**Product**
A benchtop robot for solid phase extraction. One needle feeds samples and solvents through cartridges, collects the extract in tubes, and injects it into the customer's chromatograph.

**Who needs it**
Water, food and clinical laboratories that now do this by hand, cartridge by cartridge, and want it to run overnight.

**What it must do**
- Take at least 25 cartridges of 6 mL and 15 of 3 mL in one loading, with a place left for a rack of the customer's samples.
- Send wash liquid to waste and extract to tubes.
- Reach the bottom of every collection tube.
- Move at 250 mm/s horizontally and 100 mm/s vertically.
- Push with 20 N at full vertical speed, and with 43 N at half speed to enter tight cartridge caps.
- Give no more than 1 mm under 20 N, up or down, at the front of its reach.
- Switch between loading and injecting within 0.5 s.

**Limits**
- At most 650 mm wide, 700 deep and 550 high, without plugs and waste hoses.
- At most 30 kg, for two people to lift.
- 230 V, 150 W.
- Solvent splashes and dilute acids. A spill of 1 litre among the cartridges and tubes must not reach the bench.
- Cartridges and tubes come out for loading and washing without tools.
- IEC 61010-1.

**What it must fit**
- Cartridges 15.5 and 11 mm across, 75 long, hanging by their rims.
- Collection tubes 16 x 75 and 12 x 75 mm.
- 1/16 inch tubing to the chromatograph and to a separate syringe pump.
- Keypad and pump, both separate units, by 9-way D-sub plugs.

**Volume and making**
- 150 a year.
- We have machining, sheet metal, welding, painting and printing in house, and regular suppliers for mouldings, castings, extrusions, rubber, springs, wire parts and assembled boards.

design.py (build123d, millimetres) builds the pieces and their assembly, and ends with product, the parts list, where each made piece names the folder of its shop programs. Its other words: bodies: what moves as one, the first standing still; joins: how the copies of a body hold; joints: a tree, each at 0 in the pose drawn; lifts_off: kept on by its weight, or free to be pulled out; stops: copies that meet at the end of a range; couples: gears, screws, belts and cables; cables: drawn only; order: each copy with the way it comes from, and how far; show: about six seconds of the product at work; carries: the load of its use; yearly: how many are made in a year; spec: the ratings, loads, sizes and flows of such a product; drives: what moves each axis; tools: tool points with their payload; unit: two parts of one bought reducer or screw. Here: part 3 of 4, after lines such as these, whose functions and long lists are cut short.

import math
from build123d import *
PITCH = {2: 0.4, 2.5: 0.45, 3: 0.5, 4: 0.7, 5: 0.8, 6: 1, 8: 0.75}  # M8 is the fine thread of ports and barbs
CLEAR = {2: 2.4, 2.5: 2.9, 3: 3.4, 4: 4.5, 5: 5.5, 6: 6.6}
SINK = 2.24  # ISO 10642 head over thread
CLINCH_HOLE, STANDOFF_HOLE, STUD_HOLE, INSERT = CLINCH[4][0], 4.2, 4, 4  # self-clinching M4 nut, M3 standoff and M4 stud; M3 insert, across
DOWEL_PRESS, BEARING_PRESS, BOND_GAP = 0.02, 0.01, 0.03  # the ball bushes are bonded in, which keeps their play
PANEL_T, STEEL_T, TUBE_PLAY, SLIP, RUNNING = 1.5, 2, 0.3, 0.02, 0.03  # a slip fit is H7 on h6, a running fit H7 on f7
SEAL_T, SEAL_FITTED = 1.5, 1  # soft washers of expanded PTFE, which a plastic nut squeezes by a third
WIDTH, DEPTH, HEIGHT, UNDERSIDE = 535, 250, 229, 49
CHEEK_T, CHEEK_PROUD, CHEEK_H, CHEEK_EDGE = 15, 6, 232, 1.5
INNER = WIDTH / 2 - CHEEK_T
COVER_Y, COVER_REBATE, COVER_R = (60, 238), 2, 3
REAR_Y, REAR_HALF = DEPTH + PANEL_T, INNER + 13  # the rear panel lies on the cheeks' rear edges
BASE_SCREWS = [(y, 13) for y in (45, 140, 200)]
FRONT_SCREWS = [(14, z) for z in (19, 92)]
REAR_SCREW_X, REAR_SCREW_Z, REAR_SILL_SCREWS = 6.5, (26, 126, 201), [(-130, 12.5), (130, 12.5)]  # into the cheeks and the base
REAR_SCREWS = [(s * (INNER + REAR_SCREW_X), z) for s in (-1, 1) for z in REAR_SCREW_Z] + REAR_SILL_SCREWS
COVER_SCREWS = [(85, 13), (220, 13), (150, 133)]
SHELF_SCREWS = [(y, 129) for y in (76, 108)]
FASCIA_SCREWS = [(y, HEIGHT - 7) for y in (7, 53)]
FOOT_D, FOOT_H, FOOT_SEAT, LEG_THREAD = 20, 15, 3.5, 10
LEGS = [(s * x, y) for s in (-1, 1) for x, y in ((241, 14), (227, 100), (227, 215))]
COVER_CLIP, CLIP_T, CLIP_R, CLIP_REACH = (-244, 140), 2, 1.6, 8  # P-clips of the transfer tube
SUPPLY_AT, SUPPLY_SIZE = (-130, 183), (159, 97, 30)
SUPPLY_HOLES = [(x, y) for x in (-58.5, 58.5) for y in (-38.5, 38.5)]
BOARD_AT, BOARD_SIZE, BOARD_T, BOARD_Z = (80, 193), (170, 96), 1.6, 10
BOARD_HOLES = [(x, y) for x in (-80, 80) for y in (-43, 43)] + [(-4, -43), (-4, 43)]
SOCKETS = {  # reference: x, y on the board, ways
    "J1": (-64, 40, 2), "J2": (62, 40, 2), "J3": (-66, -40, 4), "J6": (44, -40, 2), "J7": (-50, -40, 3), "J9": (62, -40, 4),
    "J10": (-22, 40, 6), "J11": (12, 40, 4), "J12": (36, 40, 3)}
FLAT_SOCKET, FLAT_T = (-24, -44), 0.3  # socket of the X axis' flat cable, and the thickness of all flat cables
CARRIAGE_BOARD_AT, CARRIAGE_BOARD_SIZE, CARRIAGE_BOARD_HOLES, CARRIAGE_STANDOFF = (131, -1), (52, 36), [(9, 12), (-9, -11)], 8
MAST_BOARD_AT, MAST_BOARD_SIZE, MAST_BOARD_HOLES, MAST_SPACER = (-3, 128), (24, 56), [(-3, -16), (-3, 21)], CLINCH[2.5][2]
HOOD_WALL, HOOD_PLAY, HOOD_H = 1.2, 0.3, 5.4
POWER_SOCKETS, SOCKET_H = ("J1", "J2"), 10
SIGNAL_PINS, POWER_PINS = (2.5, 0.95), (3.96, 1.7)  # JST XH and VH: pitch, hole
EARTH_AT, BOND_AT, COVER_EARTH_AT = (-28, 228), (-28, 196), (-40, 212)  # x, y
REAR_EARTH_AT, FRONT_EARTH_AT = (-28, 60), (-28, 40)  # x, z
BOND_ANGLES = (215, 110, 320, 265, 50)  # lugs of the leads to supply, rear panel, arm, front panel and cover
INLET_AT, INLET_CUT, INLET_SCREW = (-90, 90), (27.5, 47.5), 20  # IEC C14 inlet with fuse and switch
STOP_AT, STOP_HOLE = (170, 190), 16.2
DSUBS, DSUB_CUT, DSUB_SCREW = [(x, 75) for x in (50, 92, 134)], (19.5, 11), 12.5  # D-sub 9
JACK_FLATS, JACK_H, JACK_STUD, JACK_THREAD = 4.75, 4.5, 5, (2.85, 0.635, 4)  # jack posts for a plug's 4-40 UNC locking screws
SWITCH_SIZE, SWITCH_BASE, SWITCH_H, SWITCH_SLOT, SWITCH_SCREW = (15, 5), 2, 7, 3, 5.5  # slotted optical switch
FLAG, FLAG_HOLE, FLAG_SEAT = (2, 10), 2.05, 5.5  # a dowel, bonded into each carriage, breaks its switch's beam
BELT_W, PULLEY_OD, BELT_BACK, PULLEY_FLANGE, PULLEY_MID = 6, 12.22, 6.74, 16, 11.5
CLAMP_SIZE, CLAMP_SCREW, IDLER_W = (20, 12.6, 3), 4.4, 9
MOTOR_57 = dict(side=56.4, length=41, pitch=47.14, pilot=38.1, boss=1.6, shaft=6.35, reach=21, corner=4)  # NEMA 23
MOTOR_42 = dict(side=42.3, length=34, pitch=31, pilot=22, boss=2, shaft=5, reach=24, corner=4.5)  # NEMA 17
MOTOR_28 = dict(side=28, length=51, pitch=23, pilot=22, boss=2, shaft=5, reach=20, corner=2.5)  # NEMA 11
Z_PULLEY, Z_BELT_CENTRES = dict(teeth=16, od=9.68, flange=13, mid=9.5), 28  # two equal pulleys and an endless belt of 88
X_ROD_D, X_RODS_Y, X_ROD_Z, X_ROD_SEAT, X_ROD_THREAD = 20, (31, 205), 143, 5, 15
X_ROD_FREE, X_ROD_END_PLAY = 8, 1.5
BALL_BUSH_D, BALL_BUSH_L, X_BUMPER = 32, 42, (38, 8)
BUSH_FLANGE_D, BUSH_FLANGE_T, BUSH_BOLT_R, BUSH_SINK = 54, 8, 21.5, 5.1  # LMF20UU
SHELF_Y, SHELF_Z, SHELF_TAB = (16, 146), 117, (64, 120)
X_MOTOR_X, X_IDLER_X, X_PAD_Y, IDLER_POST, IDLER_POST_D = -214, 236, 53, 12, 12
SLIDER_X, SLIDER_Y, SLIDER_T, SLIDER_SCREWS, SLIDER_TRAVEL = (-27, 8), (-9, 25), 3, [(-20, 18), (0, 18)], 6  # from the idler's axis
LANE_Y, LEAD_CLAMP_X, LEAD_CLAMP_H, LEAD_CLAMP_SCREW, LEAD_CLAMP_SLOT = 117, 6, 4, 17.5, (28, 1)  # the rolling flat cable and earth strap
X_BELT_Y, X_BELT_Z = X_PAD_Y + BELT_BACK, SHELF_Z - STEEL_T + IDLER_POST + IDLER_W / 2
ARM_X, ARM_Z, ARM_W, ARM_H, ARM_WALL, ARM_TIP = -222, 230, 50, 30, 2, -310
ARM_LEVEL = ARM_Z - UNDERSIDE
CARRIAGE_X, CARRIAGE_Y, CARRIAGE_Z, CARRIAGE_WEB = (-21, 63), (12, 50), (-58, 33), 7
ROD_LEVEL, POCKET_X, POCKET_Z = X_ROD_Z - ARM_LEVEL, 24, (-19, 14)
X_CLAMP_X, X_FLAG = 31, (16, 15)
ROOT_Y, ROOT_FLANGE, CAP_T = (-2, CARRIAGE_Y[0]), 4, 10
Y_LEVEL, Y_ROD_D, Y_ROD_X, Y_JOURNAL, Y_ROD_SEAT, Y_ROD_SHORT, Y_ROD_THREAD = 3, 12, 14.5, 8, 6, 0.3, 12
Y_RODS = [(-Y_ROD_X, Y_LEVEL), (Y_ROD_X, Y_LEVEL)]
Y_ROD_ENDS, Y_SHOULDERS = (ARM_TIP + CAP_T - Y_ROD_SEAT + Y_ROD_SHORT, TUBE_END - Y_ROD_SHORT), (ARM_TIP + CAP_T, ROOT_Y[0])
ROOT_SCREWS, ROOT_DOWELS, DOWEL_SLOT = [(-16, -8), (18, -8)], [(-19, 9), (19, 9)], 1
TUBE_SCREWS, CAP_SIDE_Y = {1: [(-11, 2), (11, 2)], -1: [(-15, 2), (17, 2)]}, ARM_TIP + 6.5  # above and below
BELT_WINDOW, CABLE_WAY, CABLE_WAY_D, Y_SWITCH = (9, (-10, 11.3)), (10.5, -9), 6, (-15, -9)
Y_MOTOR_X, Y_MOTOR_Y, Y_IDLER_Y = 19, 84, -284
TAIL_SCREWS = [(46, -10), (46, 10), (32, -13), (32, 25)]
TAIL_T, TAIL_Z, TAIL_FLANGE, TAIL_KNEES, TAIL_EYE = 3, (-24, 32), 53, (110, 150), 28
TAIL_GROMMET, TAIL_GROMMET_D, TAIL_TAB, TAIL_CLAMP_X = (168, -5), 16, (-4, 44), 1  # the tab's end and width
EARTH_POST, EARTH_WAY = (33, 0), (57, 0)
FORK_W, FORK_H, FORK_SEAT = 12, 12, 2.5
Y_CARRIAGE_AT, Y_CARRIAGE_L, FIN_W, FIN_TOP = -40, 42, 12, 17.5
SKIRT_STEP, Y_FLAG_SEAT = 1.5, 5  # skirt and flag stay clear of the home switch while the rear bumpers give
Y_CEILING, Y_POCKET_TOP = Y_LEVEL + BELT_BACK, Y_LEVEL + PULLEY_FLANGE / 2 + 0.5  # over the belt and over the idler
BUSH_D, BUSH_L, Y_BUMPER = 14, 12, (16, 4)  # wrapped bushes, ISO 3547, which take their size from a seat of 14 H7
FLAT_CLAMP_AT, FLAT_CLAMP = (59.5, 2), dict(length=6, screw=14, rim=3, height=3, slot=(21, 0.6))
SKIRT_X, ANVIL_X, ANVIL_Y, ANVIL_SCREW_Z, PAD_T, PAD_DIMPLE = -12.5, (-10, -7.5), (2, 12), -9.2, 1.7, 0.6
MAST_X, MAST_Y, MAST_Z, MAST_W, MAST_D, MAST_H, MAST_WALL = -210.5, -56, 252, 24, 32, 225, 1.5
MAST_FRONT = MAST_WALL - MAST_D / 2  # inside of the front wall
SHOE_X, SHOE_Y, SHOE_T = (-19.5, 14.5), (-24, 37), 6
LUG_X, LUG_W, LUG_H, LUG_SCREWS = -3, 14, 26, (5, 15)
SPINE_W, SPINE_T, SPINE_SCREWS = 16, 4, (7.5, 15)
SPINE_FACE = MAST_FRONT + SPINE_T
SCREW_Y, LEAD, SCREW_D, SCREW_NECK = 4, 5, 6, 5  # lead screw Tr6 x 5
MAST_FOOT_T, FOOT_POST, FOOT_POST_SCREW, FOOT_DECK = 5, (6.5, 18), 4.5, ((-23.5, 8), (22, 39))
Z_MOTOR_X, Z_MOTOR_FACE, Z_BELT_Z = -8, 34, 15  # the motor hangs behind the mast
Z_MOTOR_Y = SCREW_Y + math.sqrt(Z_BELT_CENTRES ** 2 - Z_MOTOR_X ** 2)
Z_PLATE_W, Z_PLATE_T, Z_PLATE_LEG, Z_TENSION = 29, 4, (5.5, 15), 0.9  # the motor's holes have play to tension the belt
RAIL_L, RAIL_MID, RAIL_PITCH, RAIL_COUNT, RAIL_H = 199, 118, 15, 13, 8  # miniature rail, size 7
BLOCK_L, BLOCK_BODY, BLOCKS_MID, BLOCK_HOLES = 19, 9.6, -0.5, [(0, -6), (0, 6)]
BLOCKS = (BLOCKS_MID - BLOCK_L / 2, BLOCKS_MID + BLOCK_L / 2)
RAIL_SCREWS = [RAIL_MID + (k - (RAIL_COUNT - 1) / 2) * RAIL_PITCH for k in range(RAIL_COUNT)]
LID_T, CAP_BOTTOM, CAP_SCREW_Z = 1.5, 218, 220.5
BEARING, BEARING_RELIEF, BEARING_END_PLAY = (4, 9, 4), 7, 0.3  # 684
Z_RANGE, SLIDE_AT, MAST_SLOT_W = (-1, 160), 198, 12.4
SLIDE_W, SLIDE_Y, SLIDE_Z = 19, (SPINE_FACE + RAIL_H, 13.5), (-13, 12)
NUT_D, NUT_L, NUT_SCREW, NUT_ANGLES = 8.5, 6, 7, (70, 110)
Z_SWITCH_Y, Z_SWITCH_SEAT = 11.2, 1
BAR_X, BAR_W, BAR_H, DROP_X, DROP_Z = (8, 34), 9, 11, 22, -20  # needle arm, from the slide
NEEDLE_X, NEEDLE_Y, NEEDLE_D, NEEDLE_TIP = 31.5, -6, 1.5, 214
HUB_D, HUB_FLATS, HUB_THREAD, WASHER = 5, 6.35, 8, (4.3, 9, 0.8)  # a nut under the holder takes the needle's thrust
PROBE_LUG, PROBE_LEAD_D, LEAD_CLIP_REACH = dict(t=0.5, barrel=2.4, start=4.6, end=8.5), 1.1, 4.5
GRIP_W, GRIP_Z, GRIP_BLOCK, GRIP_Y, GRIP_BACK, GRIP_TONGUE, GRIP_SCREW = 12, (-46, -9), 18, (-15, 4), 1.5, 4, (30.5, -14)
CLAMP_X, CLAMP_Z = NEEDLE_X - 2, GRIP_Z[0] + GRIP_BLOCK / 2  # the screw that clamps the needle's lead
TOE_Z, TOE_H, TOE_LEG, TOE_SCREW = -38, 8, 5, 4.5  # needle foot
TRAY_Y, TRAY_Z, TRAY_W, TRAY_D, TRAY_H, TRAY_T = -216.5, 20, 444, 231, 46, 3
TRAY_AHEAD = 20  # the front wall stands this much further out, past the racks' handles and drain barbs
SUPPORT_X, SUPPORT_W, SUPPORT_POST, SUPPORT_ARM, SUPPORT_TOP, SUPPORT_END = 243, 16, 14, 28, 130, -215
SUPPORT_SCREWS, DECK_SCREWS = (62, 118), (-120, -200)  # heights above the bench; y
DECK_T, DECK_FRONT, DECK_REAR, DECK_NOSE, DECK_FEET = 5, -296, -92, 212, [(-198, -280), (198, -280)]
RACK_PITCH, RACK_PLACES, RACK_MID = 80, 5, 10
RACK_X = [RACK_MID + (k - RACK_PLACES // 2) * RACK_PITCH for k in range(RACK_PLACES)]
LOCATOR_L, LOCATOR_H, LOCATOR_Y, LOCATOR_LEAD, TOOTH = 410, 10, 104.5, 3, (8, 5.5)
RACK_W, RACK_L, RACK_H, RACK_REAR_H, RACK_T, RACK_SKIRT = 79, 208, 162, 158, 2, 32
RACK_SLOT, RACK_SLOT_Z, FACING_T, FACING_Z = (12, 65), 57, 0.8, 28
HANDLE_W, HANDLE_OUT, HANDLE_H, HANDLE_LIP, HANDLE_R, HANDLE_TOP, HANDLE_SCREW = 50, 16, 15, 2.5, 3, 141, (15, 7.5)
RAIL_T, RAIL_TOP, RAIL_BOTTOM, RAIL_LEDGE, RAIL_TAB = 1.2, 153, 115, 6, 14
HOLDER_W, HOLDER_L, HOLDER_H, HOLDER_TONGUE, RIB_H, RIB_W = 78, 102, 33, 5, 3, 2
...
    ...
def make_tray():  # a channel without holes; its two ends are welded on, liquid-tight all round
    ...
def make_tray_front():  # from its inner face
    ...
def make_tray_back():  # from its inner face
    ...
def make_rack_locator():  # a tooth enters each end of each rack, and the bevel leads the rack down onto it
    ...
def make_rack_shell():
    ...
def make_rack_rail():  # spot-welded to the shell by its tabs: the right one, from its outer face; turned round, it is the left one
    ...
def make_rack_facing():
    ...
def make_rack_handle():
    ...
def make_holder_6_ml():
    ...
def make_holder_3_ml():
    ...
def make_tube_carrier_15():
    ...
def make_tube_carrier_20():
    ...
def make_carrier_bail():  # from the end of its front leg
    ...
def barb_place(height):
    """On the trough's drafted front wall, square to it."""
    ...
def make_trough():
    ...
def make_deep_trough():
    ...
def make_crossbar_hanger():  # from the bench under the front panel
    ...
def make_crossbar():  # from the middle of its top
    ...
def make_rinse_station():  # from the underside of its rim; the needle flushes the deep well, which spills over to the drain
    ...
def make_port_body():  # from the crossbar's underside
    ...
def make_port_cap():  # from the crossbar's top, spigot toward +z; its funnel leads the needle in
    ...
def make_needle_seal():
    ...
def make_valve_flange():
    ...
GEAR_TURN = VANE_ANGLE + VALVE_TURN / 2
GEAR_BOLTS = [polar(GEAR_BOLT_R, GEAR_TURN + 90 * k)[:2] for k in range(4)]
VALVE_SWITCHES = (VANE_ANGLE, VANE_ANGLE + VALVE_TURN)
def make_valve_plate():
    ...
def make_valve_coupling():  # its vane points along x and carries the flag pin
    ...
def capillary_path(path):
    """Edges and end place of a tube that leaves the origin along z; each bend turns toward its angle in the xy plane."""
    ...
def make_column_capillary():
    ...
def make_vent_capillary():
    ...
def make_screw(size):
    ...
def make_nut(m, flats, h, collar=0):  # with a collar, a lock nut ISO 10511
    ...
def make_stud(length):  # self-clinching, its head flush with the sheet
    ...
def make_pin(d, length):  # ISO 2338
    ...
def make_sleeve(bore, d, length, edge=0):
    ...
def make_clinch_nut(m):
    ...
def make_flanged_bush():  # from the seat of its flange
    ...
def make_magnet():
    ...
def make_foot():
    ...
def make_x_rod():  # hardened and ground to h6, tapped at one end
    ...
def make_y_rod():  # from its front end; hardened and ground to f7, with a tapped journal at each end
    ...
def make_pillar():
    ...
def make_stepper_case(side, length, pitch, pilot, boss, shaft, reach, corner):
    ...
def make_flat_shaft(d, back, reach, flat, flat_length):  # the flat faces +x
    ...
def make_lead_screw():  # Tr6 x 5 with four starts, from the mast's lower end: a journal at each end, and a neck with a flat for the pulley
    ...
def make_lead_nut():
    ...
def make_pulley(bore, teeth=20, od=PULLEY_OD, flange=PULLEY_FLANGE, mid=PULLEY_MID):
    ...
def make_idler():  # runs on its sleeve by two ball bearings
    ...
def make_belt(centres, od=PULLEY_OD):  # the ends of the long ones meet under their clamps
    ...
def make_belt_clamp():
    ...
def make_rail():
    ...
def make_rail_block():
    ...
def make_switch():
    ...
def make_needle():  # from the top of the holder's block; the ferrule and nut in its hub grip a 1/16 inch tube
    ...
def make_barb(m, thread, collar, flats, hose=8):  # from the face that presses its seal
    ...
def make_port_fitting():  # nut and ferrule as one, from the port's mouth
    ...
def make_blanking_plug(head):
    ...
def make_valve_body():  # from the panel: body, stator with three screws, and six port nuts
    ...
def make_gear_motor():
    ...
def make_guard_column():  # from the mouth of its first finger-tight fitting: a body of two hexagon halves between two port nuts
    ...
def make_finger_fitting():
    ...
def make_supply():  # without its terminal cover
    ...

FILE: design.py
def make_inlet():
    with BuildPart() as part:
        block(span(0, 31), span(0, 51.5), (0, 3), 2)
        block(span(0, 2 * INLET_SCREW + 10), span(0, 10), (0, 3), 4.9)
        block(span(0, INLET_CUT[0] - 0.4), span(0, INLET_CUT[1] - 0.4), (-24, 0), 2.3)
        block(span(0, 24.6), span(-13.5, 16.6), (-13.5, 3), 3, Z, CUT)
        for x, y in ((-7, -15.5), (7, -15.5), (0, -11.5)):
            block(span(x, 2), span(y, 4), (-13.5, 1.5))
        block(span(0, 23), span(0.3, 7), (3, 4))  # fuse drawer
        block(span(0, 17.6), span(14, 12.6), (3, 5.5), 1)  # rocker
        drill([(s * INLET_SCREW, 0, 3) for s in SIDES], Z, CLEAR[3], 3, 3 * SINK)
    return part.part


def make_stop_button():
    with BuildPart() as part:
        turned((0, -28), (15.8, -28), (15.8, -10), (16, -10), (16, 0), (20, 0), (20, 5), (13, 5), (13, 13), (30, 13), (30, 27), (0, 27))
        fillet(part.edges().group_by(Axis.Z)[-1], 7)
    return part.part


def make_dsub():  # its flange lies behind the panel
    with BuildPart() as part:
        block(span(0, 31), span(0, 12.5), (-4, 0), 1.5)
        block(span(0, 19), span(0, 10.5), (-10, -4), 3)
        block(span(0, 16.5), span(0, 8), (0, 6), 2.5)
        drill([(2.77 * k, 1.4, 6) for k in range(-2, 3)] + [(2.77 * (k + 0.5), -1.4, 6) for k in range(-2, 2)], Z, 1.1, 5)
        drill([(s * DSUB_SCREW, 0, 0) for s in SIDES], Z, 3, 4)
    return part.part


def make_jack_post():  # from its seat on the panel
    with BuildPart() as part:
        hexagon(JACK_FLATS, 0, JACK_H)
        Cylinder(1.5, JACK_STUD, align=DOWN)
        drill([(0, 0, JACK_H)], Z, JACK_THREAD[0], JACK_THREAD[2])
    return part.part


def make_socket(ways, pitch, hole):  # a keyed header with its plug in it
    length = (ways - 1) * pitch
    with BuildPart() as part:
        block(span(0, length + 4.9), span(0, 5.8), (0, 7))
        block(span(0, length + 3.2), span(0, 4.1), (7, SOCKET_H))
        with GridLocations(pitch, 1, ways, 1):
            Cylinder(0.4 * hole, 3.4, align=DOWN)
        drill([((k - (ways - 1) / 2) * pitch, 0, SOCKET_H) for k in range(ways)], Z, 1.6, 3)
    return part.part


def make_clip(bore, reach):  # its loop lies along y
    with BuildPart() as part:
        block((-4, reach), span(0, 8), (0, CLIP_T))
        with Locations(on((reach, 0, CLIP_R), Y)):
            Cylinder(CLIP_R, 8)
            Cylinder(bore / 2, 8, mode=CUT)
        drill([(0, 0, CLIP_T)], Z, 3.2, CLIP_T)
    return part.part


def make_ring_terminal(t=0.8, barrel=3.4, start=5.5, end=10):  # its barrel points along x
    with BuildPart() as part:
        Cylinder(4, t, align=UP)
        block((3, start + 0.5), span(0, barrel - 0.4), (0, t))
        block((start, end), span(0, barrel), (0, barrel), barrel / 2 - 0.5, X)
        drill([(0, 0, t)], Z, 4.3, t)
    return part.part


def make_grommet(hole, bore, t, flange):
    d = hole + 2 * flange
    with BuildPart() as part:
        turned((bore, flange), (d, flange), (d, 0), (hole, 0), (hole, -t), (d, -t), (d, -t - flange), (bore, -t - flange))
        fillet([e for e in part.edges().filter_by(GeomType.CIRCLE) if e.radius > hole / 2 + 0.1], 0.4 * flange)
    return part.part


def make_insert():
    with BuildPart() as part:
        Cylinder(INSERT / 2, INSERT, align=DOWN)
        drill([(0, 0, 0)], Z, 3, INSERT)
    return part.part


def make_lead_clamp(length, screw, rim, height, slot):  # without the foam pad that presses the leads
    with BuildPart() as part:
        block(span(0, length), span(0, 2 * (screw + rim)), (0, height), 2)
        block(span(0, length), span(0, slot[0]), (0, slot[1]), mode=CUT)
        drill([(0, s * screw, height) for s in SIDES], Z, CLEAR[3], height)
    return part.part


def make_earth_post():
    with BuildPart() as part:
        hexagon(7, 0, 8)
        Cylinder(2, 7, align=DOWN)
    return part.part


# ================================================================ places
HOUSE, ARM, MAST = Pos(0, 0, UNDERSIDE), Pos(ARM_X, 0, ARM_Z), Pos(MAST_X, MAST_Y, MAST_Z)
Y_CARRIAGE, SLIDE = ARM * Pos(0, Y_CARRIAGE_AT, 0), MAST * Pos(0, 0, SLIDE_AT)
TRAY, CROSSBAR, VALVE = Pos(0, TRAY_Y, TRAY_Z), Pos(0, BAR_Y, BAR_TOP), on((VALVE_X, 0, VALVE_Z), -Y, X)
RACKS = [TRAY * Pos(x, 0, TRAY_T) for x in RACK_X[:4]]
FACES = [0, 0, 0, FACING_T]  # the fourth rack has the facing
TROUGH_LEVELS = [BARB_Z, BARB_Z, DEEP_BARB_Z, BARB_Z]
HALF_TURN, UPSIDE_DOWN = Rot(0, 0, 180), Rot(180, 0, 0)
BOARD = HOUSE * Pos(*BOARD_AT, BOARD_Z)
X_MOTOR = HOUSE * Pos(X_MOTOR_X, X_BELT_Y, SHELF_Z - STEEL_T)
X_PULLEY = HOUSE * Pos(X_MOTOR_X, X_BELT_Y, X_BELT_Z - PULLEY_MID)
X_IDLER = HOUSE * Pos(X_IDLER_X, X_BELT_Y, X_BELT_Z)
SLIDER = HOUSE * Pos(X_IDLER_X, X_BELT_Y, SHELF_Z - STEEL_T - SLIDER_T)
X_CLAMP = HOUSE * on((ARM_X + X_CLAMP_X, X_PAD_Y, X_BELT_Z), Y, X)
Y_MOTOR, Y_PULLEY = ARM * on((Y_MOTOR_X, Y_MOTOR_Y, Y_LEVEL), -X, Z), ARM * on((PULLEY_MID, Y_MOTOR_Y, Y_LEVEL), -X, Z)
Y_IDLER, Y_CLAMP = ARM * on((0, Y_IDLER_Y, Y_LEVEL), X, Y), Y_CARRIAGE * on((0, Y_CARRIAGE_L / 4, Y_CEILING), -Z, Y)
FIXED_CLAMP, CABLE_PAD = ARM * on((Y_MOTOR_X - TAIL_T, *FLAT_CLAMP_AT), -X, Y), Y_CARRIAGE * Pos(ANVIL_X[0], 0, 0)
Z_PLATE, LEAD_SCREW, Z_NUT = MAST * Pos(Z_MOTOR_X, Z_MOTOR_Y, 0), MAST * Pos(0, SCREW_Y, 0), SLIDE * Pos(0, SCREW_Y, SLIDE_Z[0])
Z_MOTOR, Z_BEARINGS = Z_PLATE * on((0, 0, Z_MOTOR_FACE), -Z, X), [LEAD_SCREW * Pos(0, 0, z) for z in (CAP_BOTTOM, MAST_FOOT_T - BEARING[2])]

Z_PULLEYS = [LEAD_SCREW * Pos(0, 0, Z_BELT_Z - Z_PULLEY["mid"]), Z_PLATE * on((0, 0, Z_BELT_Z + Z_PULLEY["mid"]), -Z, X)]
Z_BELT = LEAD_SCREW * on((0, 0, Z_BELT_Z), Z, Vector(Z_MOTOR_X, Z_MOTOR_Y - SCREW_Y))
CARRIAGE_BOARD = ARM * on((Y_MOTOR_X - CARRIAGE_STANDOFF, *CARRIAGE_BOARD_AT), -X, -Y)
MAST_BOARD = MAST * on((MAST_BOARD_AT[0], MAST_D / 2 + MAST_SPACER, MAST_BOARD_AT[1]), Y, -X)
HOOD_SEATS = [MAST_BOARD * Pos(x, y, BOARD_T + HOOD_H) for x, y in MAST_BOARD_HOLES]
TUBE_CLIPS = [HOUSE * Pos(*COVER_CLIP, HEIGHT) * HALF_TURN, HOOD_SEATS[0] * HALF_TURN]
LEAD_CLIPS = [SLIDE * on((CLAMP_X, GRIP_Y[0], CLAMP_Z), -Y, -X), HOOD_SEATS[1] * HALF_TURN]
# Washer, lug and nut under the needle holder; the lug points to the loop of the clip above it.
HUB_SEAT = SLIDE * on((NEEDLE_X, NEEDLE_Y, GRIP_Z[0]), -Z, Vector(CLAMP_X - LEAD_CLIP_REACH - NEEDLE_X, GRIP_Y[0] - CLIP_R - NEEDLE_Y))
NEEDLE_LUG = HUB_SEAT * Pos(0, 0, WASHER[2])
GEAR_MOTOR, VANE = VALVE * Pos(0, 0, PLATE_Z - VALVE_PLATE_T), Rot(0, 0, VANE_ANGLE)
INLET, STOP_BUTTON = [HOUSE * on((x, REAR_Y, z), Y, -X) for x, z in (INLET_AT, STOP_AT)]
DSUB_PLACES = [HOUSE * on((x, REAR_Y - PANEL_T, z), Y, -X) for x, z in DSUBS]
RING_T = 0.8
EARTH, BOND = HOUSE * Pos(*EARTH_AT, STEEL_T) * HALF_TURN, HOUSE * Pos(*BOND_AT, STEEL_T)
BOND_LUGS = [BOND * Pos(0, 0, k * RING_T) * Rot(0, 0, a) for k, a in enumerate(BOND_ANGLES)]
ARM_EARTH = ARM * on((EARTH_POST[0], CARRIAGE_Y[0], EARTH_POST[1]), -Y, X)
REAR_EARTH = HOUSE * on((REAR_EARTH_AT[0], REAR_Y - PANEL_T, REAR_EARTH_AT[1]), -Y, -Z)
FRONT_EARTH = HOUSE * on((FRONT_EARTH_AT[0], PANEL_T, FRONT_EARTH_AT[1]), Y, X)
COVER_EARTH = HOUSE * on((*COVER_EARTH_AT, HEIGHT - PANEL_T), -Z, X)
REAR_BUSH = ARM * on((Y_MOTOR_X - TAIL_T, X_RODS_Y[1], ROD_LEVEL), X, Y)
LEAD_CLAMPS = [HOUSE * Pos(LEAD_CLAMP_X, LANE_Y, SHELF_Z), ARM * Pos(TAIL_CLAMP_X, LANE_Y, TAIL_Z[0] - TAIL_T)]
HOLDER_PLACES = [rack * Pos(0, 0, RAIL_TOP) for rack in RACKS[:3]]
MAGNETS = [place * on((MAGNET_X, HOLDER_L - MAGNET_SEAT[1], 0), Y) for place in HOLDER_PLACES]
DRAINS = [rack * on(*barb_place(level), X) for rack, level in zip(RACKS, TROUGH_LEVELS)]
RINSE_OUTLET, PORT = CROSSBAR * on((RINSE_X + RINSE_DRAIN, 0, -RINSE_SHALLOW), -Z), CROSSBAR * Pos(PORT_X, 0, -BAR_T - PORT_L)
X_SWITCH_AT = HOUSE * on((-INNER, X_FLAG[0], ARM_LEVEL + X_FLAG[1]), X, Z)
Y_SWITCH_AT, Z_SWITCH_AT = ARM * on((Y_SWITCH[0], ROOT_Y[0], Y_SWITCH[1]), -Y, X), MAST * on((0, Z_SWITCH_Y, CAP_BOTTOM + Z_SWITCH_SEAT), -Z, X)
VALVE_SWITCH_AT = [VALVE * Rot(0, 0, a) * Pos(VANE_R, 0, PLATE_Z) for a in VALVE_SWITCHES]
COLUMN_PORT, VENT_PORT = [VALVE * Pos(polar(PORT_R, a, NUT_TIP - 8)) for a in (210, 30)]
FEET = [Pos(x, y, FOOT_H) for x, y in LEGS + DECK_FEET]
PANEL_NUTS = [on((s * SUPPORT_X, PANEL_T, z), Y) for s in SIDES for z in SUPPORT_SCREWS + HANGER_SCREWS]
ROD_Z, CHEEK_OUT = UNDERSIDE + X_ROD_Z, INNER + CHEEK_T


def tube_end(port, path, back):
    """The place of a fitting that is pushed back over the end of a capillary."""
    _, point, way = capillary_path(path)
    return port * on(point - way * back, way)


def in_cheeks(points, x, inward=True):
    return [HOUSE * on((s * x, y, z), -s * X if inward else s * X) for s in SIDES for y, z in points]


def in_switch(place):
    return [place * Pos(s * SWITCH_SCREW, 0, SWITCH_BASE) for s in SIDES]


def in_clamp(place):
    return [place * Pos(0, s * CLAMP_SCREW, CLAMP_SIZE[2]) for s in SIDES]


# All set screws, and all screws on the carriages, the mast and the valve drive, go in with thread locker.
SCREWS = {  # name: size, places
    "Leg screw": ("ISO7380 M4x10", [HOUSE * Pos(x, y, STEEL_T) for x, y in LEGS]),
    "Foot screw": ("ISO7380 M4x8", [foot * on((0, 0, -FOOT_SEAT), -Z) for foot in FEET]),
    "Base screw": ("ISO7380 M4x8", in_cheeks(BASE_SCREWS, INNER - STEEL_T)),
    "Shelf screw": ("ISO7380 M4x8", in_cheeks(SHELF_SCREWS, INNER - STEEL_T)),
    "Front panel screw": ("ISO7380 M4x8", in_cheeks(FRONT_SCREWS, INNER - PANEL_T)),
    "Rear panel screw": ("ISO7380 M4x8", [HOUSE * on((x, REAR_Y, z), Y) for x, z in REAR_SCREWS]),
    "Cover screw": ("ISO7380 M4x8", in_cheeks(COVER_SCREWS, CHEEK_OUT - COVER_REBATE + PANEL_T, False)),
    "Fascia screw": ("ISO4762 M4x20", in_cheeks(FASCIA_SCREWS, CHEEK_OUT - 4.5, False)),
    "X rod screw": ("ISO10642 M6x20", [on((-INNER - t, y, ROD_Z), -X) for y, t in X_ROD_SCREWS]),
    "Rear bush screw": ("ISO4762 M5x14", [REAR_BUSH * on((*p, BUSH_SINK - BUSH_FLANGE_T), -Z) for p in BUSH_BOLTS]),
    "Lead clamp screw": ("ISO4762 M3x12", [place * Pos(0, s * LEAD_CLAMP_SCREW, LEAD_CLAMP_H) for place in LEAD_CLAMPS for s in SIDES]),
    "X motor screw": ("ISO7380 M4x14", [X_MOTOR * Pos(*p, STEEL_T) for p in square(MOTOR_57["pitch"])]),
    "Idler post screw": ("ISO4762 M3x8", [SLIDER * UPSIDE_DOWN]),
    "Slider screw": ("ISO4762 M4x6", [SLIDER * Pos(*p, SLIDER_T + STEEL_T) for p in SLIDER_SCREWS]),
    "Idler screw": ("ISO4762 M3x14", [X_IDLER * Pos(0, 0, IDLER_W / 2)]),
    "Pulley screw": ("ISO4026 M3x5", [place * on(way * (m["shaft"] / 2 + 5 - flat) + Z * 3.5, way)
                                      for place, m in ((X_PULLEY, MOTOR_57), (Y_PULLEY, MOTOR_42)) for way, flat in ((X, 0.5), (Y, 0))]),
    "Z pulley screw": ("ISO4026 M3x4", [place * on(way * (SCREW_NECK / 2 + 4 - flat) + Z * 3.5, way) for place in Z_PULLEYS for way, flat in ((X, 0.5), (Y, 0))]),
    "Flat cable screw": ("ISO4026 M3x10", [CABLE_PAD * on((PAD_DIMPLE - PAD_T - 2 * FLAT_T - 10, sum(ANVIL_Y) / 2, ANVIL_SCREW_Z), -X)]),
    "Flat cable clamp screw": ("ISO4762 M3x6", [FIXED_CLAMP * Pos(0, s * FLAT_CLAMP["screw"], FLAT_CLAMP["height"]) for s in SIDES]),
    "Clamp screw": ("ISO4762 M2x6", in_clamp(X_CLAMP) + in_clamp(Y_CLAMP)),
    "Switch screw": ("ISO4762 M2x5", [p for place in (X_SWITCH_AT, Y_SWITCH_AT, Z_SWITCH_AT) for p in in_switch(place)]),
    "Valve switch screw": ("ISO4762 M2x4", [p for place in VALVE_SWITCH_AT for p in in_switch(place)]),
    "Supply screw": ("ISO4762 M3x4", [HOUSE * on((SUPPLY_AT[0] + x, SUPPLY_AT[1] + y, 0), -Z) for x, y in SUPPLY_HOLES]),  # may enter 2 mm at most
    "Board screw": ("ISO4762 M3x6", [BOARD * Pos(x, y, BOARD_T) for x, y in BOARD_HOLES]),
    "Carriage board screw": ("ISO4762 M3x6", [CARRIAGE_BOARD * Pos(x, y, BOARD_T) for x, y in CARRIAGE_BOARD_HOLES]),
    "Hood screw": ("ISO4762 M2.5x12", [LEAD_CLIPS[1] * Pos(0, 0, CLIP_T)]),
    "Hood clip screw": ("ISO4762 M2.5x12", [TUBE_CLIPS[1] * Pos(0, 0, CLIP_T)]),
    "Cover clip screw": ("ISO7380 M3x6", [TUBE_CLIPS[0] * Pos(0, 0, CLIP_T)]),
    "Inlet screw": ("ISO10642 M3x8", [INLET * Pos(s * INLET_SCREW, 0, 3) for s in SIDES]),
    "Tail screw": ("ISO4762 M4x40", [ARM * on((x, CARRIAGE_Y[0] + 4, z), -Y) for x, z in TAIL_SCREWS]),
    "Root screw": ("ISO4762 M4x12", [ARM * on((x, CARRIAGE_Y[0] + CARRIAGE_WEB, z), Y) for x, z in ROOT_SCREWS]),
    "Y rod screw": ("ISO4762 M4x20", [ARM * on((x, CARRIAGE_Y[0] + CARRIAGE_WEB, z), Y) for x, z in Y_RODS]),
    "Y motor screw": ("ISO4762 M3x6", [Y_MOTOR * Pos(*p, TAIL_T) for p in square(MOTOR_42["pitch"])]),
    "Cap screw": ("ISO10642 M4x12", [ARM * on((x, ARM_TIP, z), -Y) for x, z in Y_RODS]),
    "Fork screw": ("ISO10642 M4x16", [ARM * on((0, ARM_TIP, Y_LEVEL), -Y)]),
    "Arm tube screw": ("ISO10642 M2.5x5", [ARM * on((x, y, s * ARM_H / 2), s * Z) for s in SIDES for x, y in TUBE_SCREWS[s]]
                       + [ARM * on((s * ARM_W / 2, CAP_SIDE_Y, Y_LEVEL), s * X) for s in SIDES]),
    "Shoe screw": ("ISO10642 M3x10", [MAST * Pos(x, y, 0) for x, y in FIN_HOLES]),
    "Lug screw": ("ISO7380 M4x20", [MAST * on((LUG_X, SHOE_Y[0], z), -Y) for z in LUG_SCREWS]),
    "Z motor screw": ("ISO4762 M2.5x6", [Z_MOTOR * Pos(*p, Z_PLATE_T) for p in square(MOTOR_28["pitch"])]),
    "Motor plate screw": ("ISO10642 M2.5x10", [Z_PLATE * on((x, 0, 0), -Z) for x in Z_PLATE_LEGS]),
    "Spine screw": ("ISO10642 M2.5x10", [MAST * on((FOOT_POST_SCREW, MAST_FRONT, z), -Y) for z in SPINE_SCREWS]),
    "Rail screw": ("ISO4762 M2x6", [MAST * on((0, SPINE_FACE + 2.5, z), Y) for z in RAIL_SCREWS]),
    "Mast cap screw": ("ISO7380 M3x10", [MAST * on((LUG_X, -MAST_D / 2, CAP_SCREW_Z), -Y)]),
    "Needle foot screw": ("ISO4762 M3x10", [MAST * on((SHOE_X[1] + TOE_LEG, NEEDLE_Y + s * TOE_SCREW, -SHOE_T / 2), X) for s in SIDES]),
    "Slide screw": ("ISO4762 M2x16", [SLIDE * on((x, SLIDE_Y[1] - 2, z), Y) for z in BLOCKS for _, x in BLOCK_HOLES]),
    "Lead nut screw": ("ISO4762 M2x6", [Z_NUT * on(polar(NUT_SCREW, a, -2.5), -Z) for a in NUT_ANGLES]),
    "Needle arm screw": ("ISO4762 M3x25", [SLIDE * on((BAR_X[1] - 5, SCREW_Y, 0), X)]),
    "Needle holder screw": ("ISO10642 M3x10", [SLIDE * on((GRIP_SCREW[0], GRIP_BACK - GRIP_TONGUE, GRIP_SCREW[1]), -Y)]),
    "Needle clamp screw": ("ISO7380 M3x6", [LEAD_CLIPS[0] * Pos(0, 0, CLIP_T)]),
    "Support screw": ("ISO4762 M4x20", [on((s * SUPPORT_X, -SUPPORT_POST, z), -Y) for s in SIDES for z in SUPPORT_SCREWS]),
    "Deck screw": ("ISO4762 M4x12", [on((s * SUPPORT_X, y, TRAY_Z - DECK_T), -Z) for s in SIDES for y in DECK_SCREWS]),
    "Handle screw": ("ISO7380 M3x6", [rack * on((s * HANDLE_SCREW[0], RACK_T - RACK_L / 2, HANDLE_TOP - HANDLE_SCREW[1]), Y) for rack in RACKS for s in SIDES]),
    "Hanger screw": ("ISO7380 M4x10", [on((s * SUPPORT_X, -HANGER_T, z), -Y) for s in SIDES for z in HANGER_SCREWS]),
    "Crossbar screw": ("ISO10642 M4x20", [CROSSBAR * Pos(s * SUPPORT_X, 0, 0) for s in SIDES]),
    "Rinse station screw": ("ISO7380 M3x10", [CROSSBAR * Pos(RINSE_X + s * RINSE_SCREW, 0, RINSE_RIM) for s in SIDES]),
    "Valve screw": ("ISO10642 M4x10", [VALVE * on((s * VALVE_SCREW, 0, 0), -Z) for s in SIDES]),
    "Flange screw": ("ISO7380 M4x12", [VALVE * Pos(polar(VALVE_BOLT_R, a, VALVE_FLANGE_T)) for a in VALVE_BOLTS]),
    "Valve plate screw": ("ISO4762 M4x8", [GEAR_MOTOR * on(polar(VALVE_BOLT_R, a), -Z) for a in VALVE_BOLTS]),
    "Gear motor screw": ("ISO4762 M3x8", [GEAR_MOTOR * Pos(*p, VALVE_PLATE_T) for p in GEAR_BOLTS]),
    "Coupling screw": ("ISO4026 M4x6", [VALVE * VANE * on((-r, 0, z), -X) for r, z in zip((9, 8.5), COUPLING_SCREWS)]),
}
DRIVE_FLAGS = [ARM * on((CARRIAGE_X[0] + FLAG_SEAT, *X_FLAG), -X), Y_CARRIAGE * on((Y_SWITCH[0], Y_CARRIAGE_L / 2 - SKIRT_STEP - Y_FLAG_SEAT, Y_SWITCH[1]), Y),
               SLIDE * Pos(0, Z_SWITCH_Y, SLIDE_Z[1] - FLAG_SEAT), VALVE * VANE * on((VANE_R, 0, COUPLING_Z[0] + 4), -Z)]
X_ROD_L, Y_ROD_L = 2 * INNER + X_ROD_SEAT + X_ROD_FREE, Y_ROD_ENDS[1] - Y_ROD_ENDS[0]
Y_BUMPERS = [ROOT_Y[0] - Y_BUMPER[1], ROOT_Y[0] - 2 * Y_BUMPER[1], ARM_TIP + CAP_T]


def socket_place(ref):
    return BOARD * Pos(*SOCKETS[ref][:2], BOARD_T)


def sockets(ways, power=False):
    return [ref for ref, (_, _, n) in SOCKETS.items() if n == ways and (ref in POWER_SOCKETS) == power]


if __name__ == "__main__":
    screw = {size: make_screw(size) for size in {size for size, _ in SCREWS.values()}}
    leg, foot, clinch_nut, stud = make_leg(), make_foot(), make_clinch_nut(4), make_stud(10)
    nut_m3, lock_nut_m4, lock_nut_m5 = make_nut(3, 5.5, 2.4), make_nut(4, 7, 3.2, 1.8), make_nut(5, 8, 4.7, 1.5)
    x_rod, y_rod, x_bumper, y_bumper = make_x_rod(), make_y_rod(), make_x_bumper(), make_y_bumper()
    ball_bush, bronze_bush = make_sleeve(X_ROD_D + 0.03, BALL_BUSH_D, BALL_BUSH_L, 0.4), make_sleeve(Y_ROD_D, BUSH_D, BUSH_L, 0.3)
    idler, idler_sleeve, belt_clamp, switch = make_idler(), make_sleeve(3, 5, IDLER_W), make_belt_clamp(), make_switch()
    flag, dowel, ring_terminal, dsub = make_pin(*FLAG), make_pin(2.5, 12), make_ring_terminal(), make_dsub()
    standoff, pillar = make_sleeve(3, STANDOFF_HOLE, BOARD_Z), make_pillar()
    support, hanger, locator = make_tray_support(), make_crossbar_hanger(), make_rack_locator()
    lead_clamp, jack_post, rail_block = make_lead_clamp(10, LEAD_CLAMP_SCREW, 4, LEAD_CLAMP_H, LEAD_CLAMP_SLOT), make_jack_post(), make_rail_block()
    tube_clip, lead_clip = make_clip(CAPILLARY_D, CLIP_REACH), make_clip(PROBE_LEAD_D, LEAD_CLIP_REACH)
    magnet, detent_stud, bail = make_magnet(), make_stud(6), make_carrier_bail()
    carriage_standoff, board_nut, z_pulley = make_sleeve(3, STANDOFF_HOLE, CARRIAGE_STANDOFF), make_clinch_nut(2.5), make_pulley(SCREW_NECK, **Z_PULLEY)
    outer_ring, inner_ring = make_sleeve(5.7, BEARING[1], BEARING[2], 0.3), make_sleeve(BEARING[0], 5.6, BEARING[2])
    barb, barb_seal, barb_nut = make_barb(8, 11, BARB_COLLAR, BARB_FLATS), make_sleeve(8, 11.5, SEAL_T), make_nut(8, 11, BARB_NUT_H)
    shell, rail, handle, drain_trough = make_rack_shell(), make_rack_rail(), make_rack_handle(), make_trough()
    holder_6_ml, carrier_15 = make_holder_6_ml(), make_tube_carrier_15()
    power_socket, socket_3, socket_4 = make_socket(2, *POWER_PINS), make_socket(3, *SIGNAL_PINS), make_socket(4, *SIGNAL_PINS)

    def screws(name):
        size, places = SCREWS[name]
        return [at * screw[size] for at in places]

    assembly = Compound(children=[
        HOUSE * make_base(),  # Base-1
        HOUSE * Pos(-INNER, 0, 0) * make_left_cheek(),  # Left cheek-1
        HOUSE * Pos(INNER, 0, 0) * make_right_cheek(),  # Right cheek-1
        HOUSE * make_front_panel(),  # Front panel-1
        HOUSE * make_rear_panel(),  # Rear panel-1
        HOUSE * make_fascia(),  # Fascia-1
        HOUSE * make_cover(),  # Cover-1
        HOUSE * make_drive_shelf(),  # Drive shelf-1
        *[Pos(x, y, FOOT_H) * leg for x, y in LEGS],  # Leg
        *[at * foot for at in FEET],  # Foot
        *[at * clinch_nut for at in PANEL_NUTS],  # Panel nut
        *[HOUSE * on((x, DEPTH - STEEL_T, z), -Y) * clinch_nut for x, z in REAR_SILL_SCREWS],  # Base nut
        HOUSE * on((*COVER_CLIP, HEIGHT - PANEL_T), -Z) * make_clinch_nut(3),  # Cover nut-1
        *[at * tube_clip for at in TUBE_CLIPS],  # Tube clip
        HOUSE * Pos(*SUPPLY_AT, STEEL_T) * make_supply(),  # Power supply-1
        BOARD * make_controller_board(),  # Controller board-1
        *[BOARD * Pos(x, y, -BOARD_Z) * standoff for x, y in BOARD_HOLES],  # Standoff
        *[socket_place(ref) * power_socket for ref in POWER_SOCKETS],  # Power header
        socket_place("J6") * make_socket(2, *SIGNAL_PINS),  # Two-way header-1
        *[socket_place(ref) * socket_3 for ref in sockets(3)],  # Three-way header
        *[socket_place(ref) * socket_4 for ref in sockets(4)],  # Four-way header
        socket_place("J10") * make_socket(6, *SIGNAL_PINS),  # Six-way header-1
        INLET * make_inlet(),  # Mains inlet-1
        *[INLET * on((s * INLET_SCREW, 0, -PANEL_T), -Z) * nut_m3 for s in SIDES],  # Inlet nut
        STOP_BUTTON * make_stop_button(),  # Stop button-1
        STOP_BUTTON * on((0, 0, -PANEL_T), -Z) * make_nut(16, 19, 3),  # Stop button nut-1
        *[at * dsub for at in DSUB_PLACES],  # Signal socket
        *[at * Pos(s * DSUB_SCREW, 0, PANEL_T) * jack_post for at in DSUB_PLACES for s in SIDES],  # Jack post
        *[at * Pos(0, 0, -t) * stud for at, t in ((EARTH, STEEL_T), (REAR_EARTH, PANEL_T))],  # Earth stud
        *[at * Pos(0, 0, -PANEL_T) * stud for at in (FRONT_EARTH, COVER_EARTH)],  # Painted earth stud
        BOND * Pos(0, 0, -STEEL_T) * make_stud(15),  # Bonding stud-1
        *[at * ring_terminal for at in (EARTH, ARM_EARTH, REAR_EARTH, FRONT_EARTH, COVER_EARTH, *BOND_LUGS)],  # Ring terminal
        *[at * Pos(0, 0, RING_T) * lock_nut_m4 for at in (EARTH, REAR_EARTH, FRONT_EARTH, COVER_EARTH, BOND_LUGS[-1])],  # Earth nut
        *[at * lead_clamp for at in LEAD_CLAMPS],  # Lead clamp
        *[at * on((0, s * LEAD_CLAMP_SCREW, -t), -Z) * nut_m3 for at, t in zip(LEAD_CLAMPS, (STEEL_T, TAIL_T)) for s in SIDES],  # Lead clamp nut
        *[on((-INNER - X_ROD_SEAT, y, ROD_Z), X) * x_rod for y in X_RODS_Y],  # X rod
        *[on((s * INNER, X_RODS_Y[0], ROD_Z), -s * X) * x_bumper for s in SIDES],  # X bumper
        X_MOTOR * make_stepper_case(**MOTOR_57),  # X motor-1
        X_MOTOR * make_flat_shaft(MOTOR_57["shaft"], 36, MOTOR_57["reach"], 0.5, 15),  # X motor shaft-1
        *[X_MOTOR * on((*p, -5), -Z) * lock_nut_m4 for p in square(MOTOR_57["pitch"])],  # X motor nut
        X_PULLEY * make_pulley(MOTOR_57["shaft"]),  # X pulley-1
        SLIDER * make_idler_slider(),  # Idler slider-1
        SLIDER * Pos(0, 0, SLIDER_T) * make_idler_post(),  # Idler post-1
        *[at * Pos(0, 0, -IDLER_W / 2) * idler_sleeve for at in (X_IDLER, Y_IDLER)],  # Idler sleeve
        *[at * idler for at in (X_IDLER, Y_IDLER)],  # Idler
        X_PULLEY * Pos(0, 0, PULLEY_MID) * make_belt(X_IDLER_X - X_MOTOR_X),  # X belt-1
        *[at * belt_clamp for at in (X_CLAMP, Y_CLAMP)],  # Belt clamp
        *[at * switch for at in (X_SWITCH_AT, Y_SWITCH_AT, Z_SWITCH_AT, *VALVE_SWITCH_AT)],  # Optical switch
        *[at * flag for at in DRIVE_FLAGS],  # Flag pin
        ARM * make_x_carriage(),  # X carriage-1
        *[ARM * on((x, X_RODS_Y[0], ROD_LEVEL), -s * X) * ball_bush for s, x in zip(SIDES, CARRIAGE_X)],  # Ball bush
        ARM_EARTH * Pos(0, 0, RING_T) * make_earth_post(),  # Earth post-1
        ARM * make_carriage_tail(),  # Carriage tail-1
        *[ARM * on((x, CARRIAGE_Y[1] + TAIL_T, z), Y) * clinch_nut for x, z in TAIL_SCREWS],  # Tail nut
        ARM * on((Y_MOTOR_X, *TAIL_GROMMET), X) * make_grommet(TAIL_GROMMET_D, 12, TAIL_T, 2),  # Tail grommet-1
        *[CARRIAGE_BOARD * Pos(x, y, -CARRIAGE_STANDOFF) * carriage_standoff for x, y in CARRIAGE_BOARD_HOLES],  # Carriage standoff
        CARRIAGE_BOARD * make_carriage_board(),  # Carriage board-1
        FIXED_CLAMP * make_lead_clamp(**FLAT_CLAMP),  # Flat cable clamp-1
        REAR_BUSH * make_flanged_bush(),  # Rear ball bush-1
        *[REAR_BUSH * Pos(*p, TAIL_T) * lock_nut_m5 for p in BUSH_BOLTS],  # Rear bush nut
        Y_MOTOR * make_stepper_case(**MOTOR_42),  # Y motor-1
        Y_MOTOR * make_flat_shaft(MOTOR_42["shaft"], 29, MOTOR_42["reach"], 0.5, 15),  # Y motor shaft-1
        Y_PULLEY * make_pulley(MOTOR_42["shaft"]),  # Y pulley-1
        Y_IDLER * make_belt(Y_MOTOR_Y - Y_IDLER_Y),  # Y belt-1
        ARM * make_arm_root(),  # Arm root-1

        ARM * on((CABLE_WAY[0], ROOT_Y[0], CABLE_WAY[1]), Y) * make_sleeve(CABLE_WAY_D - 0.4, CABLE_WAY_D - BOND_GAP, CARRIAGE_Y[0] + CARRIAGE_WEB - ROOT_Y[0]),  # Cable liner-1
        *[ARM * on((x, ROOT_Y[1] - 6, z), Y) * dowel for x, z in ROOT_DOWELS],  # Root dowel
        *[ARM * on((x, Y_ROD_ENDS[0], z), Y) * y_rod for x, z in Y_RODS],  # Y rod
        *[ARM * on((Y_ROD_X, y, Y_LEVEL), Y) * y_bumper for y in Y_BUMPERS],  # Y bumper
        ARM * make_arm_cap(),  # Arm cap-1
        ARM * Pos(0, Y_IDLER_Y, Y_LEVEL) * make_idler_fork(),  # Idler fork-1
        Y_IDLER * Pos(0, 0, -FORK_W / 2) * make_pin(3, FORK_W),  # Idler pin-1
        ARM * make_arm_tube(),  # Arm tube-1
        ARM * make_cable_guard(),  # Cable guard-1
        Y_CARRIAGE * make_y_carriage(),  # Y carriage-1
        CABLE_PAD * make_cable_pad(),  # Cable pad-1
        *[Y_CARRIAGE * on((x, s * Y_CARRIAGE_L / 2, z), -s * Y) * bronze_bush for s in SIDES for x, z in Y_RODS],  # Bronze bush
        MAST * make_mast_shoe(),  # Mast shoe-1
        MAST * make_mast_spine(),  # Mast spine-1
        MAST * make_mast_tube(),  # Mast tube-1
        MAST * Pos(0, 0, CAP_BOTTOM) * make_mast_cap(),  # Mast cap-1
        MAST * make_mast_foot(),  # Mast foot-1
        Z_PLATE * make_z_motor_plate(),  # Z motor plate-1
        *[MAST_BOARD * Pos(x, y, -MAST_SPACER) * board_nut for x, y in MAST_BOARD_HOLES],  # Board nut
        MAST_BOARD * make_mast_board(),  # Mast board-1
        MAST_BOARD * make_board_hood(),  # Board hood-1
        MAST * make_needle_foot(),  # Needle foot-1
        Z_MOTOR * make_stepper_case(**MOTOR_28),  # Z motor-1
        Z_MOTOR * make_flat_shaft(MOTOR_28["shaft"], 46, MOTOR_28["reach"], 0.5, 15),  # Z motor shaft-1
        *[at * z_pulley for at in Z_PULLEYS],  # Z pulley
        Z_BELT * make_belt(Z_BELT_CENTRES, Z_PULLEY["od"]),  # Z belt-1
        LEAD_SCREW * make_lead_screw(),  # Lead screw-1
        Z_NUT * make_lead_nut(),  # Lead nut-1
        *[at * outer_ring for at in Z_BEARINGS],  # Bearing outer ring
        *[at * inner_ring for at in Z_BEARINGS],  # Bearing inner ring
        MAST * on((0, SPINE_FACE, RAIL_MID), Y, Z) * make_rail(),  # Z rail-1
        *[SLIDE * on((0, SPINE_FACE, z), Y, Z) * rail_block for z in BLOCKS],  # Z rail block
        SLIDE * make_z_slide(),  # Z slide-1
        SLIDE * make_needle_arm(),  # Needle arm-1
        SLIDE * make_needle_holder(),  # Needle holder-1
        LEAD_CLIPS[0] * make_insert(),  # Needle clamp insert-1
        *[at * lead_clip for at in LEAD_CLIPS],  # Lead clip
        SLIDE * Pos(NEEDLE_X, NEEDLE_Y, GRIP_Z[0] + GRIP_BLOCK) * make_needle(),  # Needle-1
        HUB_SEAT * make_sleeve(*WASHER),  # Needle washer-1
        NEEDLE_LUG * make_ring_terminal(**PROBE_LUG),  # Needle lug-1
        NEEDLE_LUG * Pos(0, 0, PROBE_LUG["t"]) * lock_nut_m4,  # Needle nut-1
        *[Pos(s * SUPPORT_X, 0, 0) * support for s in SIDES],  # Tray support
        Pos(0, 0, TRAY_Z - DECK_T) * make_tray_deck(),  # Tray deck-1
        TRAY * make_tray(),  # Tray-1
        TRAY * Pos(0, TRAY_T - TRAY_D / 2 - TRAY_AHEAD, 0) * make_tray_front(),  # Tray front-1
        TRAY * Pos(0, TRAY_D / 2 - TRAY_T, 0) * make_tray_back(),  # Tray back-1
        *[TRAY * Pos(RACK_MID, 0, TRAY_T) * turn * Pos(0, LOCATOR_Y, 0) * locator for turn in (HALF_TURN, Pos())],  # Rack locator
        *[rack * shell for rack in RACKS],  # Rack shell
        *[rack * on((MAGNET_X, RACK_L / 2 - RACK_T, RAIL_TOP), Y) * detent_stud for rack in RACKS],  # Detent stud
        *[rack * turn * Pos(RACK_W / 2, 0, 0) * rail for rack in RACKS for turn in (HALF_TURN, Pos())],  # Rack rail
        *[rack * Pos(0, -RACK_L / 2, HANDLE_TOP) * handle for rack in RACKS[:3]],  # Rack handle
        RACKS[3] * Pos(0, -RACK_L / 2 - FACING_T, HANDLE_TOP) * handle,  # Black rack handle-1
        RACKS[3] * Pos(0, -RACK_L / 2, 0) * make_rack_facing(),  # Rack facing-1
        *[rack * drain_trough for rack, level in zip(RACKS, TROUGH_LEVELS) if level == BARB_Z],  # Trough
        RACKS[2] * make_deep_trough(),  # Deep trough-1
        *[at * Pos(0, 0, SEAL_FITTED) * barb for at in DRAINS[:3]],  # Drain barb
        DRAINS[3] * Pos(0, 0, SEAL_FITTED) * make_barb(8, 11, BARB_COLLAR, **SMALL_BARB),  # Small drain barb-1
        *[at * barb_seal for at in DRAINS],  # Drain seal
        *[at * on((0, 0, -TROUGH_WALL), -Z, X) * barb_nut for at in DRAINS],  # Drain nut
        *[rack * Pos(0, 0, RACK_T) * carrier_15 for rack in RACKS[:2]],  # Tube carrier 15
        RACKS[2] * Pos(0, 0, RACK_T) * make_tube_carrier_20(),  # Tube carrier 20-1
        *[rack * Pos(x, (HOLDER_L - BAIL_SPAN) / 2, BAIL_FOOT) * bail for rack, x in zip(RACKS, (BAIL_X_6, BAIL_X_6, BAIL_X_3))],  # Carrier bail
        *[at * holder_6_ml for at in HOLDER_PLACES[:2]],  # Holder 6 mL
        HOLDER_PLACES[2] * make_holder_3_ml(),  # Holder 3 mL-1
        *[at * magnet for at in MAGNETS],  # Holder magnet
        *[Pos(s * SUPPORT_X, 0, 0) * hanger for s in SIDES],  # Crossbar hanger
        CROSSBAR * make_crossbar(),  # Crossbar-1
        CROSSBAR * Pos(RINSE_X, 0, 0) * make_rinse_station(),  # Rinse station-1
        RINSE_OUTLET * Pos(0, 0, SEAL_FITTED) * make_barb(6, RINSE_THREAD - 2, 1, 10),  # Rinse barb-1
        RINSE_OUTLET * make_sleeve(6, 10, SEAL_T),  # Rinse seal-1
        CROSSBAR * Pos(PLUGS[0], 0, 0) * make_blanking_plug(PLUG_HEADS[0]),  # Tall blanking plug-1
        CROSSBAR * Pos(PLUGS[1], 0, 0) * make_blanking_plug(PLUG_HEADS[1]),  # Blanking plug-1
        CROSSBAR * Pos(PORT_X, 0, -BAR_T) * make_port_body(),  # Port body-1
        PORT * Pos(0, 0, PORT_FLOOR + SEAT_L) * make_sleeve(LINER_BORE, PORT_BORE, LINER_L),  # Port liner-1
        PORT * Pos(0, 0, PORT_FLOOR) * make_needle_seal(),  # Needle seal-1
        PORT * make_port_fitting(),  # Port fitting-1
        CROSSBAR * Pos(PORT_X, 0, CAP_GAP) * UPSIDE_DOWN * make_port_cap(),  # Port cap-1
        VALVE * make_valve_flange(),  # Valve flange-1
        VALVE * make_valve_body(),  # Injection valve-1
        VALVE * VANE * HALF_TURN * UPSIDE_DOWN * make_flat_shaft(6, 16.9, 20, 0.5, 10),  # Valve rotor-1
        *[VALVE * Pos(polar(VALVE_BOLT_R, a, PLATE_Z)) * pillar for a in VALVE_BOLTS],  # Valve pillar
        VALVE * Pos(0, 0, PLATE_Z) * make_valve_plate(),  # Valve plate-1
        GEAR_MOTOR * Rot(0, 0, GEAR_TURN) * make_gear_motor(),  # Valve motor-1
        GEAR_MOTOR * VANE * HALF_TURN * make_flat_shaft(8, 7.4, 20, 1, 15),  # Valve motor shaft-1
        VALVE * VANE * make_valve_coupling(),  # Valve coupling-1
        COLUMN_PORT * make_column_capillary(),  # Column capillary-1
        tube_end(COLUMN_PORT, COLUMN_PATH, 7) * make_guard_column(),  # Guard column-1
        VENT_PORT * make_vent_capillary(),  # Vent capillary-1
        tube_end(VENT_PORT, VENT_PATH, 27) * make_finger_fitting(),  # Finger fitting-1
        *screws("Leg screw"),  # Leg screw
        *screws("Foot screw"),  # Foot screw
        *screws("Base screw"),  # Base screw
        *screws("Shelf screw"),  # Shelf screw
        *screws("Front panel screw"),  # Front panel screw
        *screws("Rear panel screw"),  # Rear panel screw
        *screws("Cover screw"),  # Cover screw
        *screws("Cover clip screw"),  # Cover clip screw
        *screws("Fascia screw"),  # Fascia screw
        *screws("X rod screw"),  # X rod screw
        *screws("X motor screw"),  # X motor screw
        *screws("Idler post screw"),  # Idler post screw
        *screws("Slider screw"),  # Slider screw
        *screws("Idler screw"),  # Idler screw
        *screws("Pulley screw"),  # Pulley screw
        *screws("Clamp screw"),  # Clamp screw
        *screws("Flat cable screw"),  # Flat cable screw
        *screws("Flat cable clamp screw"),  # Flat cable clamp screw
        *screws("Switch screw"),  # Switch screw
        *screws("Valve switch screw"),  # Valve switch screw
        *screws("Supply screw"),  # Supply screw
        *screws("Board screw"),  # Board screw
        *screws("Carriage board screw"),  # Carriage board screw
        *screws("Inlet screw"),  # Inlet screw
        *screws("Tail screw"),  # Tail screw
        *screws("Rear bush screw"),  # Rear bush screw
        *screws("Lead clamp screw"),  # Lead clamp screw
        *screws("Root screw"),  # Root screw
        *screws("Y rod screw"),  # Y rod screw
        *screws("Y motor screw"),  # Y motor screw
        *screws("Cap screw"),  # Cap screw
        *screws("Fork screw"),  # Fork screw
        *screws("Arm tube screw"),  # Arm tube screw
        *screws("Shoe screw"),  # Shoe screw
        *screws("Lug screw"),  # Lug screw
        *screws("Z motor screw"),  # Z motor screw
        *screws("Motor plate screw"),  # Motor plate screw
        *screws("Rail screw"),  # Rail screw
        *screws("Mast cap screw"),  # Mast cap screw
        *screws("Spine screw"),  # Spine screw
        *screws("Z pulley screw"),  # Z pulley screw
        *screws("Hood screw"),  # Hood screw
        *screws("Hood clip screw"),  # Hood clip screw
        *screws("Needle foot screw"),  # Needle foot screw
        *screws("Slide screw"),  # Slide screw
        *screws("Lead nut screw"),  # Lead nut screw
        *screws("Needle arm screw"),  # Needle arm screw
        *screws("Needle holder screw"),  # Needle holder screw
        *screws("Needle clamp screw"),  # Needle clamp screw
        *screws("Support screw"),  # Support screw
        *screws("Deck screw"),  # Deck screw
        *screws("Handle screw"),  # Handle screw
        *screws("Hanger screw"),  # Hanger screw
        *screws("Crossbar screw"),  # Crossbar screw
        *screws("Rinse station screw"),  # Rinse station screw
        *screws("Valve screw"),  # Valve screw
        *screws("Flange screw"),  # Flange screw
        *screws("Valve plate screw"),  # Valve plate screw
        *screws("Gear motor screw"),  # Gear motor screw
        *screws("Coupling screw"),  # Coupling screw
    ])


# ================================================================ product
def n(name, *numbers):
    """Copies of a piece by their numbers; without numbers, all copies of a screw."""
    return [f"{name}-{k}" for k in numbers or range(1, len(SCREWS[name][1]) + 1)]


def one(*names):
    return [f"{name}-1" for name in names]


def made(material, finish, *names):
    return {name: {"folder": name.lower().replace(" ", "_"), "material": material, "finish": finish} for name in names}


def bought(what, material, finish, grams=None, **more):
    return {"bought": what, "material": material, "finish": finish, **({"grams": grams} if grams else {}), **more}


def thread(m, start, end, male=False, pitch=None):
    return {"male": male, "d": m, "pitch": pitch or PITCH[m], "from": list(start), "to": list(end)}


def tapped(m, points, z0, z1):
    return [thread(m, (*p[:2], z0), (*p[:2], z1)) for p in points]


def put(copies, way=None, travel=30, **more):
    """A step of the order: these copies come from that way."""
    return {"put": [copies] if isinstance(copies, str) else copies, **({"from": list(way), "travel": travel} if way else {}), **more}


def along(copies, *moves):
    """A step with several straight moves, from the place outward."""
    return put(copies, path=[list(move) for move in moves])


def fasten(name, *numbers):
    """Steps that drive screws in along their own axes, one step for each direction."""
    size, places = SCREWS[name]
    ways = {}
    for k in numbers or range(1, len(places) + 1):
        ways.setdefault(tuple(round(c, 3) + 0.0 for c in Plane(places[k - 1]).z_dir), []).append(f"{name}-{k}")
    return [put(copies, way, float(size.split("x")[1]) + 1) for way, copies in ways.items()]


def group(name, *steps):
    return {"group": name, "steps": list(steps)}


def point(place, *p):
    return [round(c, 3) for c in (place * Pos(*p)).position]


ALU, EXTRUDED, SHEET_ALU, SHEET_STEEL, STAINLESS = "aluminium 6061-T6", "aluminium 6063-T6", "aluminium 5052-H32", "steel DC01", "stainless steel 316"
BLACK, CREAM, GREY, NATURAL = "#161616 paint", "#b5ae92 paint", "#b4b2a6 paint", "#e6d596 plastic"
X_STEPPER, Y_STEPPER = "stepper motor NEMA 23 x 41, 0.55 N m, 2 A", "stepper motor NEMA 17 x 34, 0.26 N m, 1.3 A"
Z_STEPPER, Z_SCREW = "stepper motor NEMA 11 x 51, 0.12 N m, 0.67 A", "lead screw Tr6 x 5 with machined ends and flanged nut"
VALVE_DRIVE, VALVE_UNIT = "planetary gear motor 36 mm, 24 V, 51:1, 1.5 N m", "six-port two-position injection valve, 1/16 inch ports"
IDLER_UNIT, Z_GUIDE = "ball-bearing idler, 20 teeth, 2 mm pitch, 3 mm bore", "miniature rail guide, size 7, 199 long, with two short blocks of 1.1 kN"
SPLASHED_SCREWS = ("Flange screw", "Support screw", "Hanger screw", "Rinse station screw", "Handle screw", "Valve screw", "Coupling screw")
HOLDERS = n("Holder 6 mL", 1, 2) + one("Holder 3 mL")
HANDLES = n("Rack handle", 1, 2, 3) + one("Black rack handle")
TROUGHS = ["Trough-1", "Trough-2", "Deep trough-1", "Trough-3"]
BARBS = n("Drain barb", 1, 2, 3) + one("Small drain barb")
CARRIERS = n("Tube carrier 15", 1, 2) + one("Tube carrier 20")
HEADERS = n("Power header", 1, 2) + one("Two-way header", "Six-way header") + n("Three-way header", 1, 2) + n("Four-way header", 1, 2, 3)
SCREW_RATIO = 360 / LEAD
NEEDLE_AT = (MAST_X + NEEDLE_X, MAST_Y + NEEDLE_Y, NEEDLE_TIP)


def over(x, y):
    """The x and y axes' values that bring the needle over a point of the bench."""
    return {"x": x - NEEDLE_AT[0], "y": NEEDLE_AT[1] - y}


TUBE, FRONT_DRAIN = over(RACK_X[1], TRAY_Y + ROWS[0]), over(RACK_X[1], TRAY_Y + ROWS[0] - HOLDER_SHIFT)
